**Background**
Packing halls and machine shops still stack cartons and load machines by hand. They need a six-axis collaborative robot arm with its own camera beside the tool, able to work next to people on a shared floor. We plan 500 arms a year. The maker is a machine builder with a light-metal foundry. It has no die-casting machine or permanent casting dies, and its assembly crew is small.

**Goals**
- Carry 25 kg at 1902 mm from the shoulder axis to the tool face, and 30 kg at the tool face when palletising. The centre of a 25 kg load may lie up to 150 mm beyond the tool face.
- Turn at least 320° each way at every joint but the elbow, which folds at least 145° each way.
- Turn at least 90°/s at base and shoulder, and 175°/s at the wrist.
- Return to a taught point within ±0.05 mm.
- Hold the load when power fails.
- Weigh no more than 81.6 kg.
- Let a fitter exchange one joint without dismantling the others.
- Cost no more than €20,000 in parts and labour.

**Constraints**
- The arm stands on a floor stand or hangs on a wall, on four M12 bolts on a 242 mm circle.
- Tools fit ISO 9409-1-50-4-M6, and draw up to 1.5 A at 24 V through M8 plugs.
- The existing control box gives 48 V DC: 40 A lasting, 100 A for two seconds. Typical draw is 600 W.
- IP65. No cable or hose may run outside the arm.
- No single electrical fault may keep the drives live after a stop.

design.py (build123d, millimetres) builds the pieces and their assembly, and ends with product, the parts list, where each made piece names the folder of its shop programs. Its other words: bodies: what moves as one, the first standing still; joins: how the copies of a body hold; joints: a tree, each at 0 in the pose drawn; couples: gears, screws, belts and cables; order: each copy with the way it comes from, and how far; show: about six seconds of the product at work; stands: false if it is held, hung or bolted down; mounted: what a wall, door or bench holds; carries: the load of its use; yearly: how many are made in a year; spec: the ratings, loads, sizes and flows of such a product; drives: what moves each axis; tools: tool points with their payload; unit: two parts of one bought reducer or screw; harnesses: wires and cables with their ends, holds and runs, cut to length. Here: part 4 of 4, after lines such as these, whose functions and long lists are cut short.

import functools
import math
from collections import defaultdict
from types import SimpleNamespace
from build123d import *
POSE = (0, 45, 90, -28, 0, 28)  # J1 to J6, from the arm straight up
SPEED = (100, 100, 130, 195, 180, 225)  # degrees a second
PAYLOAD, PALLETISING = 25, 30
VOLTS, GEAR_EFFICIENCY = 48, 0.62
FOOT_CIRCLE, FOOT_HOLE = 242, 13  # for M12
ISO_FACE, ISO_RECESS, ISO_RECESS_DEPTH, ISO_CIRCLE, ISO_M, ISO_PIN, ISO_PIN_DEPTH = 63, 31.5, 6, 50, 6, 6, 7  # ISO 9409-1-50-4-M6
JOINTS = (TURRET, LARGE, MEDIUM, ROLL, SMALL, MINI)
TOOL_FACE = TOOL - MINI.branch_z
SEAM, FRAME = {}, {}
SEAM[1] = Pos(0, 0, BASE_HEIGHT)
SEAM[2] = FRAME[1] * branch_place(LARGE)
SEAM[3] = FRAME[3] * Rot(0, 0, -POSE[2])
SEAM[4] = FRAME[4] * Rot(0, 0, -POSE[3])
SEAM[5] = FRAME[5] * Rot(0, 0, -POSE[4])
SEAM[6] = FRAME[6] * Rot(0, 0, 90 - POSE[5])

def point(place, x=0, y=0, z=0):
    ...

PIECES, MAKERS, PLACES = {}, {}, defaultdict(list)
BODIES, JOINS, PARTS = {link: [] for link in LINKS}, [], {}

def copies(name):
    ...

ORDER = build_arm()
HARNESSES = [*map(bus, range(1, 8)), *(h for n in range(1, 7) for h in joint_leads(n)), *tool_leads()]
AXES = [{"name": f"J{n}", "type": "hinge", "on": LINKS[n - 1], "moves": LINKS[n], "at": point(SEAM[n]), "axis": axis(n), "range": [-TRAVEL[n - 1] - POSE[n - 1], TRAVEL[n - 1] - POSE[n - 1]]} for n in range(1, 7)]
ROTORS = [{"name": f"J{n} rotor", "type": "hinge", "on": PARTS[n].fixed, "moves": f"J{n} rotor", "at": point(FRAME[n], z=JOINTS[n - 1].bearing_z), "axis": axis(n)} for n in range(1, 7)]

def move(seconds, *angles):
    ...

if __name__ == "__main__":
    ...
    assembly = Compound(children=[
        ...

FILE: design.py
        *copies("Screw M5x20"),  # Screw M5x20
        *copies("Wrist reducer case"),  # Wrist reducer case
        *copies("Wrist reducer output"),  # Wrist reducer output
        *copies("Wrist reducer input"),  # Wrist reducer input
        *copies("Wrist stator"),  # Wrist stator
        *copies("Wrist rotor"),  # Wrist rotor
        *copies("Wrist brake"),  # Wrist brake
        *copies("Wrist brake disc"),  # Wrist brake disc
        *copies("Wrist bearing inner ring"),  # Wrist bearing inner ring
        *copies("Wrist bearing outer ring"),  # Wrist bearing outer ring
        *copies("Wrist wave washer"),  # Wrist wave washer
        *copies("Wrist seal"),  # Wrist seal
        *copies("Wrist housing"),  # Wrist housing
        *copies("Wrist output flange"),  # Wrist output flange
        *copies("Wrist motor shaft"),  # Wrist motor shaft
        *copies("Wrist cable tube"),  # Wrist cable tube
        *copies("Wrist drive board"),  # Wrist drive board
        *copies("Grommet 5"),  # Grommet 5
        *copies("Screw M4x16"),  # Screw M4x16
        *copies("Screw M4x10"),  # Screw M4x10
        *copies("Wrist motor encoder ring"),  # Wrist motor encoder ring
        *copies("Wrist output encoder ring"),  # Wrist output encoder ring
        *copies("Wrist encoder reader"),  # Wrist encoder reader
        *copies("Wrist guide bearing inner ring"),  # Wrist guide bearing inner ring
        *copies("Wrist guide bearing outer ring"),  # Wrist guide bearing outer ring
        *copies("Wrist carrier"),  # Wrist carrier
        *copies("Wrist pillar"),  # Wrist pillar
        *copies("Wrist heat pad"),  # Wrist heat pad
        *copies("Screw M3x30"),  # Screw M3x30
        *copies("Hand reducer case"),  # Hand reducer case
        *copies("Hand reducer output"),  # Hand reducer output
        *copies("Hand reducer input"),  # Hand reducer input
        *copies("Hand stator"),  # Hand stator
        *copies("Hand rotor"),  # Hand rotor
        *copies("Hand brake"),  # Hand brake
        *copies("Hand brake disc"),  # Hand brake disc
        *copies("Hand bearing inner ring"),  # Hand bearing inner ring
        *copies("Hand bearing outer ring"),  # Hand bearing outer ring
        *copies("Hand wave washer"),  # Hand wave washer
        *copies("Hand seal"),  # Hand seal
        *copies("Hand housing"),  # Hand housing
        *copies("Hand output flange"),  # Hand output flange
        *copies("Hand motor shaft"),  # Hand motor shaft
        *copies("Hand cable tube"),  # Hand cable tube
        *copies("Screw M2.5x20"),  # Screw M2.5x20
        *copies("Screw M3x12"),  # Screw M3x12
        *copies("Screw M3x10"),  # Screw M3x10
        *copies("Hand motor encoder ring"),  # Hand motor encoder ring
        *copies("Hand output encoder ring"),  # Hand output encoder ring
        *copies("Hand encoder reader"),  # Hand encoder reader
        *copies("Upper arm"),  # Upper arm
        *copies("Forearm"),  # Forearm
        *copies("Collar"),  # Collar
        *copies("Button screw M5x8"),  # Button screw M5x8
        *copies("Standoff M3x40"),  # Standoff M3x40
        *copies("Screw M3x8"),  # Screw M3x8
        *copies("Dowel 6x16"),  # Dowel 6x16
        *copies("O-ring 143x1.5"),  # O-ring 143x1.5
        *copies("Coupling shim 146"),  # Coupling shim 146
        *copies("Shoulder clamp"),  # Shoulder clamp
        *copies("Screw M8x25"),  # Screw M8x25
        *copies("O-ring 157x1.5"),  # O-ring 157x1.5
        *copies("Screw M6x25 countersunk"),  # Screw M6x25 countersunk
        *copies("Dowel 4x10"),  # Dowel 4x10
        *copies("O-ring 97x1.5"),  # O-ring 97x1.5
        *copies("Coupling shim 100"),  # Coupling shim 100
        *copies("Upper arm clamp"),  # Upper arm clamp
        *copies("Screw M5x16"),  # Screw M5x16
        *copies("Elbow clamp"),  # Elbow clamp
        *copies("Dowel 3x8"),  # Dowel 3x8
        *copies("O-ring 67x1.5"),  # O-ring 67x1.5
        *copies("Coupling shim 70"),  # Coupling shim 70
        *copies("Forearm clamp"),  # Forearm clamp
        *copies("Screw M4x12"),  # Screw M4x12
        *copies("Wrist clamp"),  # Wrist clamp
        *copies("End module"),  # End module
        *copies("Tool flange"),  # Tool flange
        *copies("Light ring"),  # Light ring
        *copies("Tool board"),  # Tool board
        *copies("Free button"),  # Free button
        *copies("Tool socket 8 pin"),  # Tool socket 8 pin
        *copies("Tool socket 5 pin"),  # Tool socket 5 pin
        *copies("Pilot lamp"),  # Pilot lamp
        *copies("Lamp strip"),  # Lamp strip
        *copies("O-ring 63x1"),  # O-ring 63x1
        *copies("Camera bracket"),  # Camera bracket
        *copies("Camera"),  # Camera
        *copies("Pod button"),  # Pod button
        *copies("Pod button nut"),  # Pod button nut
        *copies("Pod hood"),  # Pod hood
        *copies("Pod nose"),  # Pod nose
        *copies("Pod plate"),  # Pod plate
        *copies("Window"),  # Window
        *copies("Pod seam gasket"),  # Pod seam gasket
        *copies("Pod front gasket"),  # Pod front gasket
        *copies("Pod neck gasket"),  # Pod neck gasket
        *copies("Neck sleeve"),  # Neck sleeve
        *copies("Tapping screw"),  # Tapping screw
        *copies("Standoff M3x60"),  # Standoff M3x60
        *copies("Button screw M3x8"),  # Button screw M3x8
        *copies("Screw M4x65"),  # Screw M4x65
        *copies("Shoulder seam band"),  # Shoulder seam band
        *copies("Shoulder cap band"),  # Shoulder cap band
        *copies("Shoulder cap"),  # Shoulder cap
        *copies("Shoulder cap gasket"),  # Shoulder cap gasket
        *copies("Sealing washer M4"),  # Sealing washer M4
        *copies("Elbow seam band"),  # Elbow seam band
        *copies("Elbow cap band"),  # Elbow cap band
        *copies("Elbow cap"),  # Elbow cap
        *copies("Elbow cap gasket"),  # Elbow cap gasket
        *copies("Sealing washer M3"),  # Sealing washer M3
        *copies("Wrist seam band"),  # Wrist seam band
        *copies("Wrist cap band"),  # Wrist cap band
        *copies("Wrist cap"),  # Wrist cap
        *copies("Wrist cap gasket"),  # Wrist cap gasket
        *copies("Hand seam band"),  # Hand seam band
        *copies("Hand cap band"),  # Hand cap band
        *copies("Hand cap"),  # Hand cap
        *copies("Hand cap gasket"),  # Hand cap gasket
        *copies("Upper arm band"),  # Upper arm band
        *copies("Forearm band"),  # Forearm band
        *copies("Base cover"),  # Base cover
        *copies("Base gasket"),  # Base gasket
        *copies("Button screw M4x8"),  # Button screw M4x8
    ])

product = {
    "name": "Six-axis collaborative robot arm, 25 kg, 1902 mm",
    "yearly": 500,
    "pieces": PIECES,
    "bodies": BODIES,
    "joins": JOINS,
    "joints": AXES + ROTORS,
    # The output turns against the rotor; at J1 and J2 it is the output that stands, and the housing that turns.
    "couples": [{"follows": f"J{n} rotor", "drive": f"J{n}", "ratio": j.ratio if n < 3 else -j.ratio, "between": [PARTS[n].input, PARTS[n].output], "unit": True} for n, j in enumerate(JOINTS, 1)],
    # Stretched out level, J2 bears 865 N m and J3 320 with the payload, and 960 and 370 when palletising: within the gears' running rating,
    # and the motors' lasting 990 and 405. The brakes hold 1920 and 720, about twice the larger load.
    "drives": [{"joint": f"J{n}", "by": [PARTS[n].stator, PARTS[n].rotor], "rated": j.rated, "peak": j.peak, "speed": SPEED[n - 1], "brake": True} for n, j in enumerate(JOINTS, 1)],
    "tools": [{"on": PARTS["tool"].flange, "at": point(SEAM[6], z=-TOOL_FACE), "payload_kg": PAYLOAD}],
    "harnesses": HARNESSES,
    "order": ORDER,
    "show": [move(1.2, -50, 25, 80, 0, 75, 0), move(0.7, -50, 40, 85, 0, 55, 0), move(0.8, -50, 5, 75, 0, 100, 0),
             move(2, 80, 10, 70, 0, 100, 360), move(0.8, 80, 45, 65, 0, 70, 360), move(1.8, *POSE)],
    "carries": [{"on": [PARTS["tool"].flange], "newtons": round(9.81 * PALLETISING)}],
    "stands": False,
    "mounted": ["Base-1"],
    "spec": {"grams": 81600, "volts": VOLTS, "watts": 600, "ip": 65, "mates": [[PARTS["tool"].flange, f"PCD {ISO_CIRCLE}"], ["Base-1", f"PCD {FOOT_CIRCLE}"]]},
}
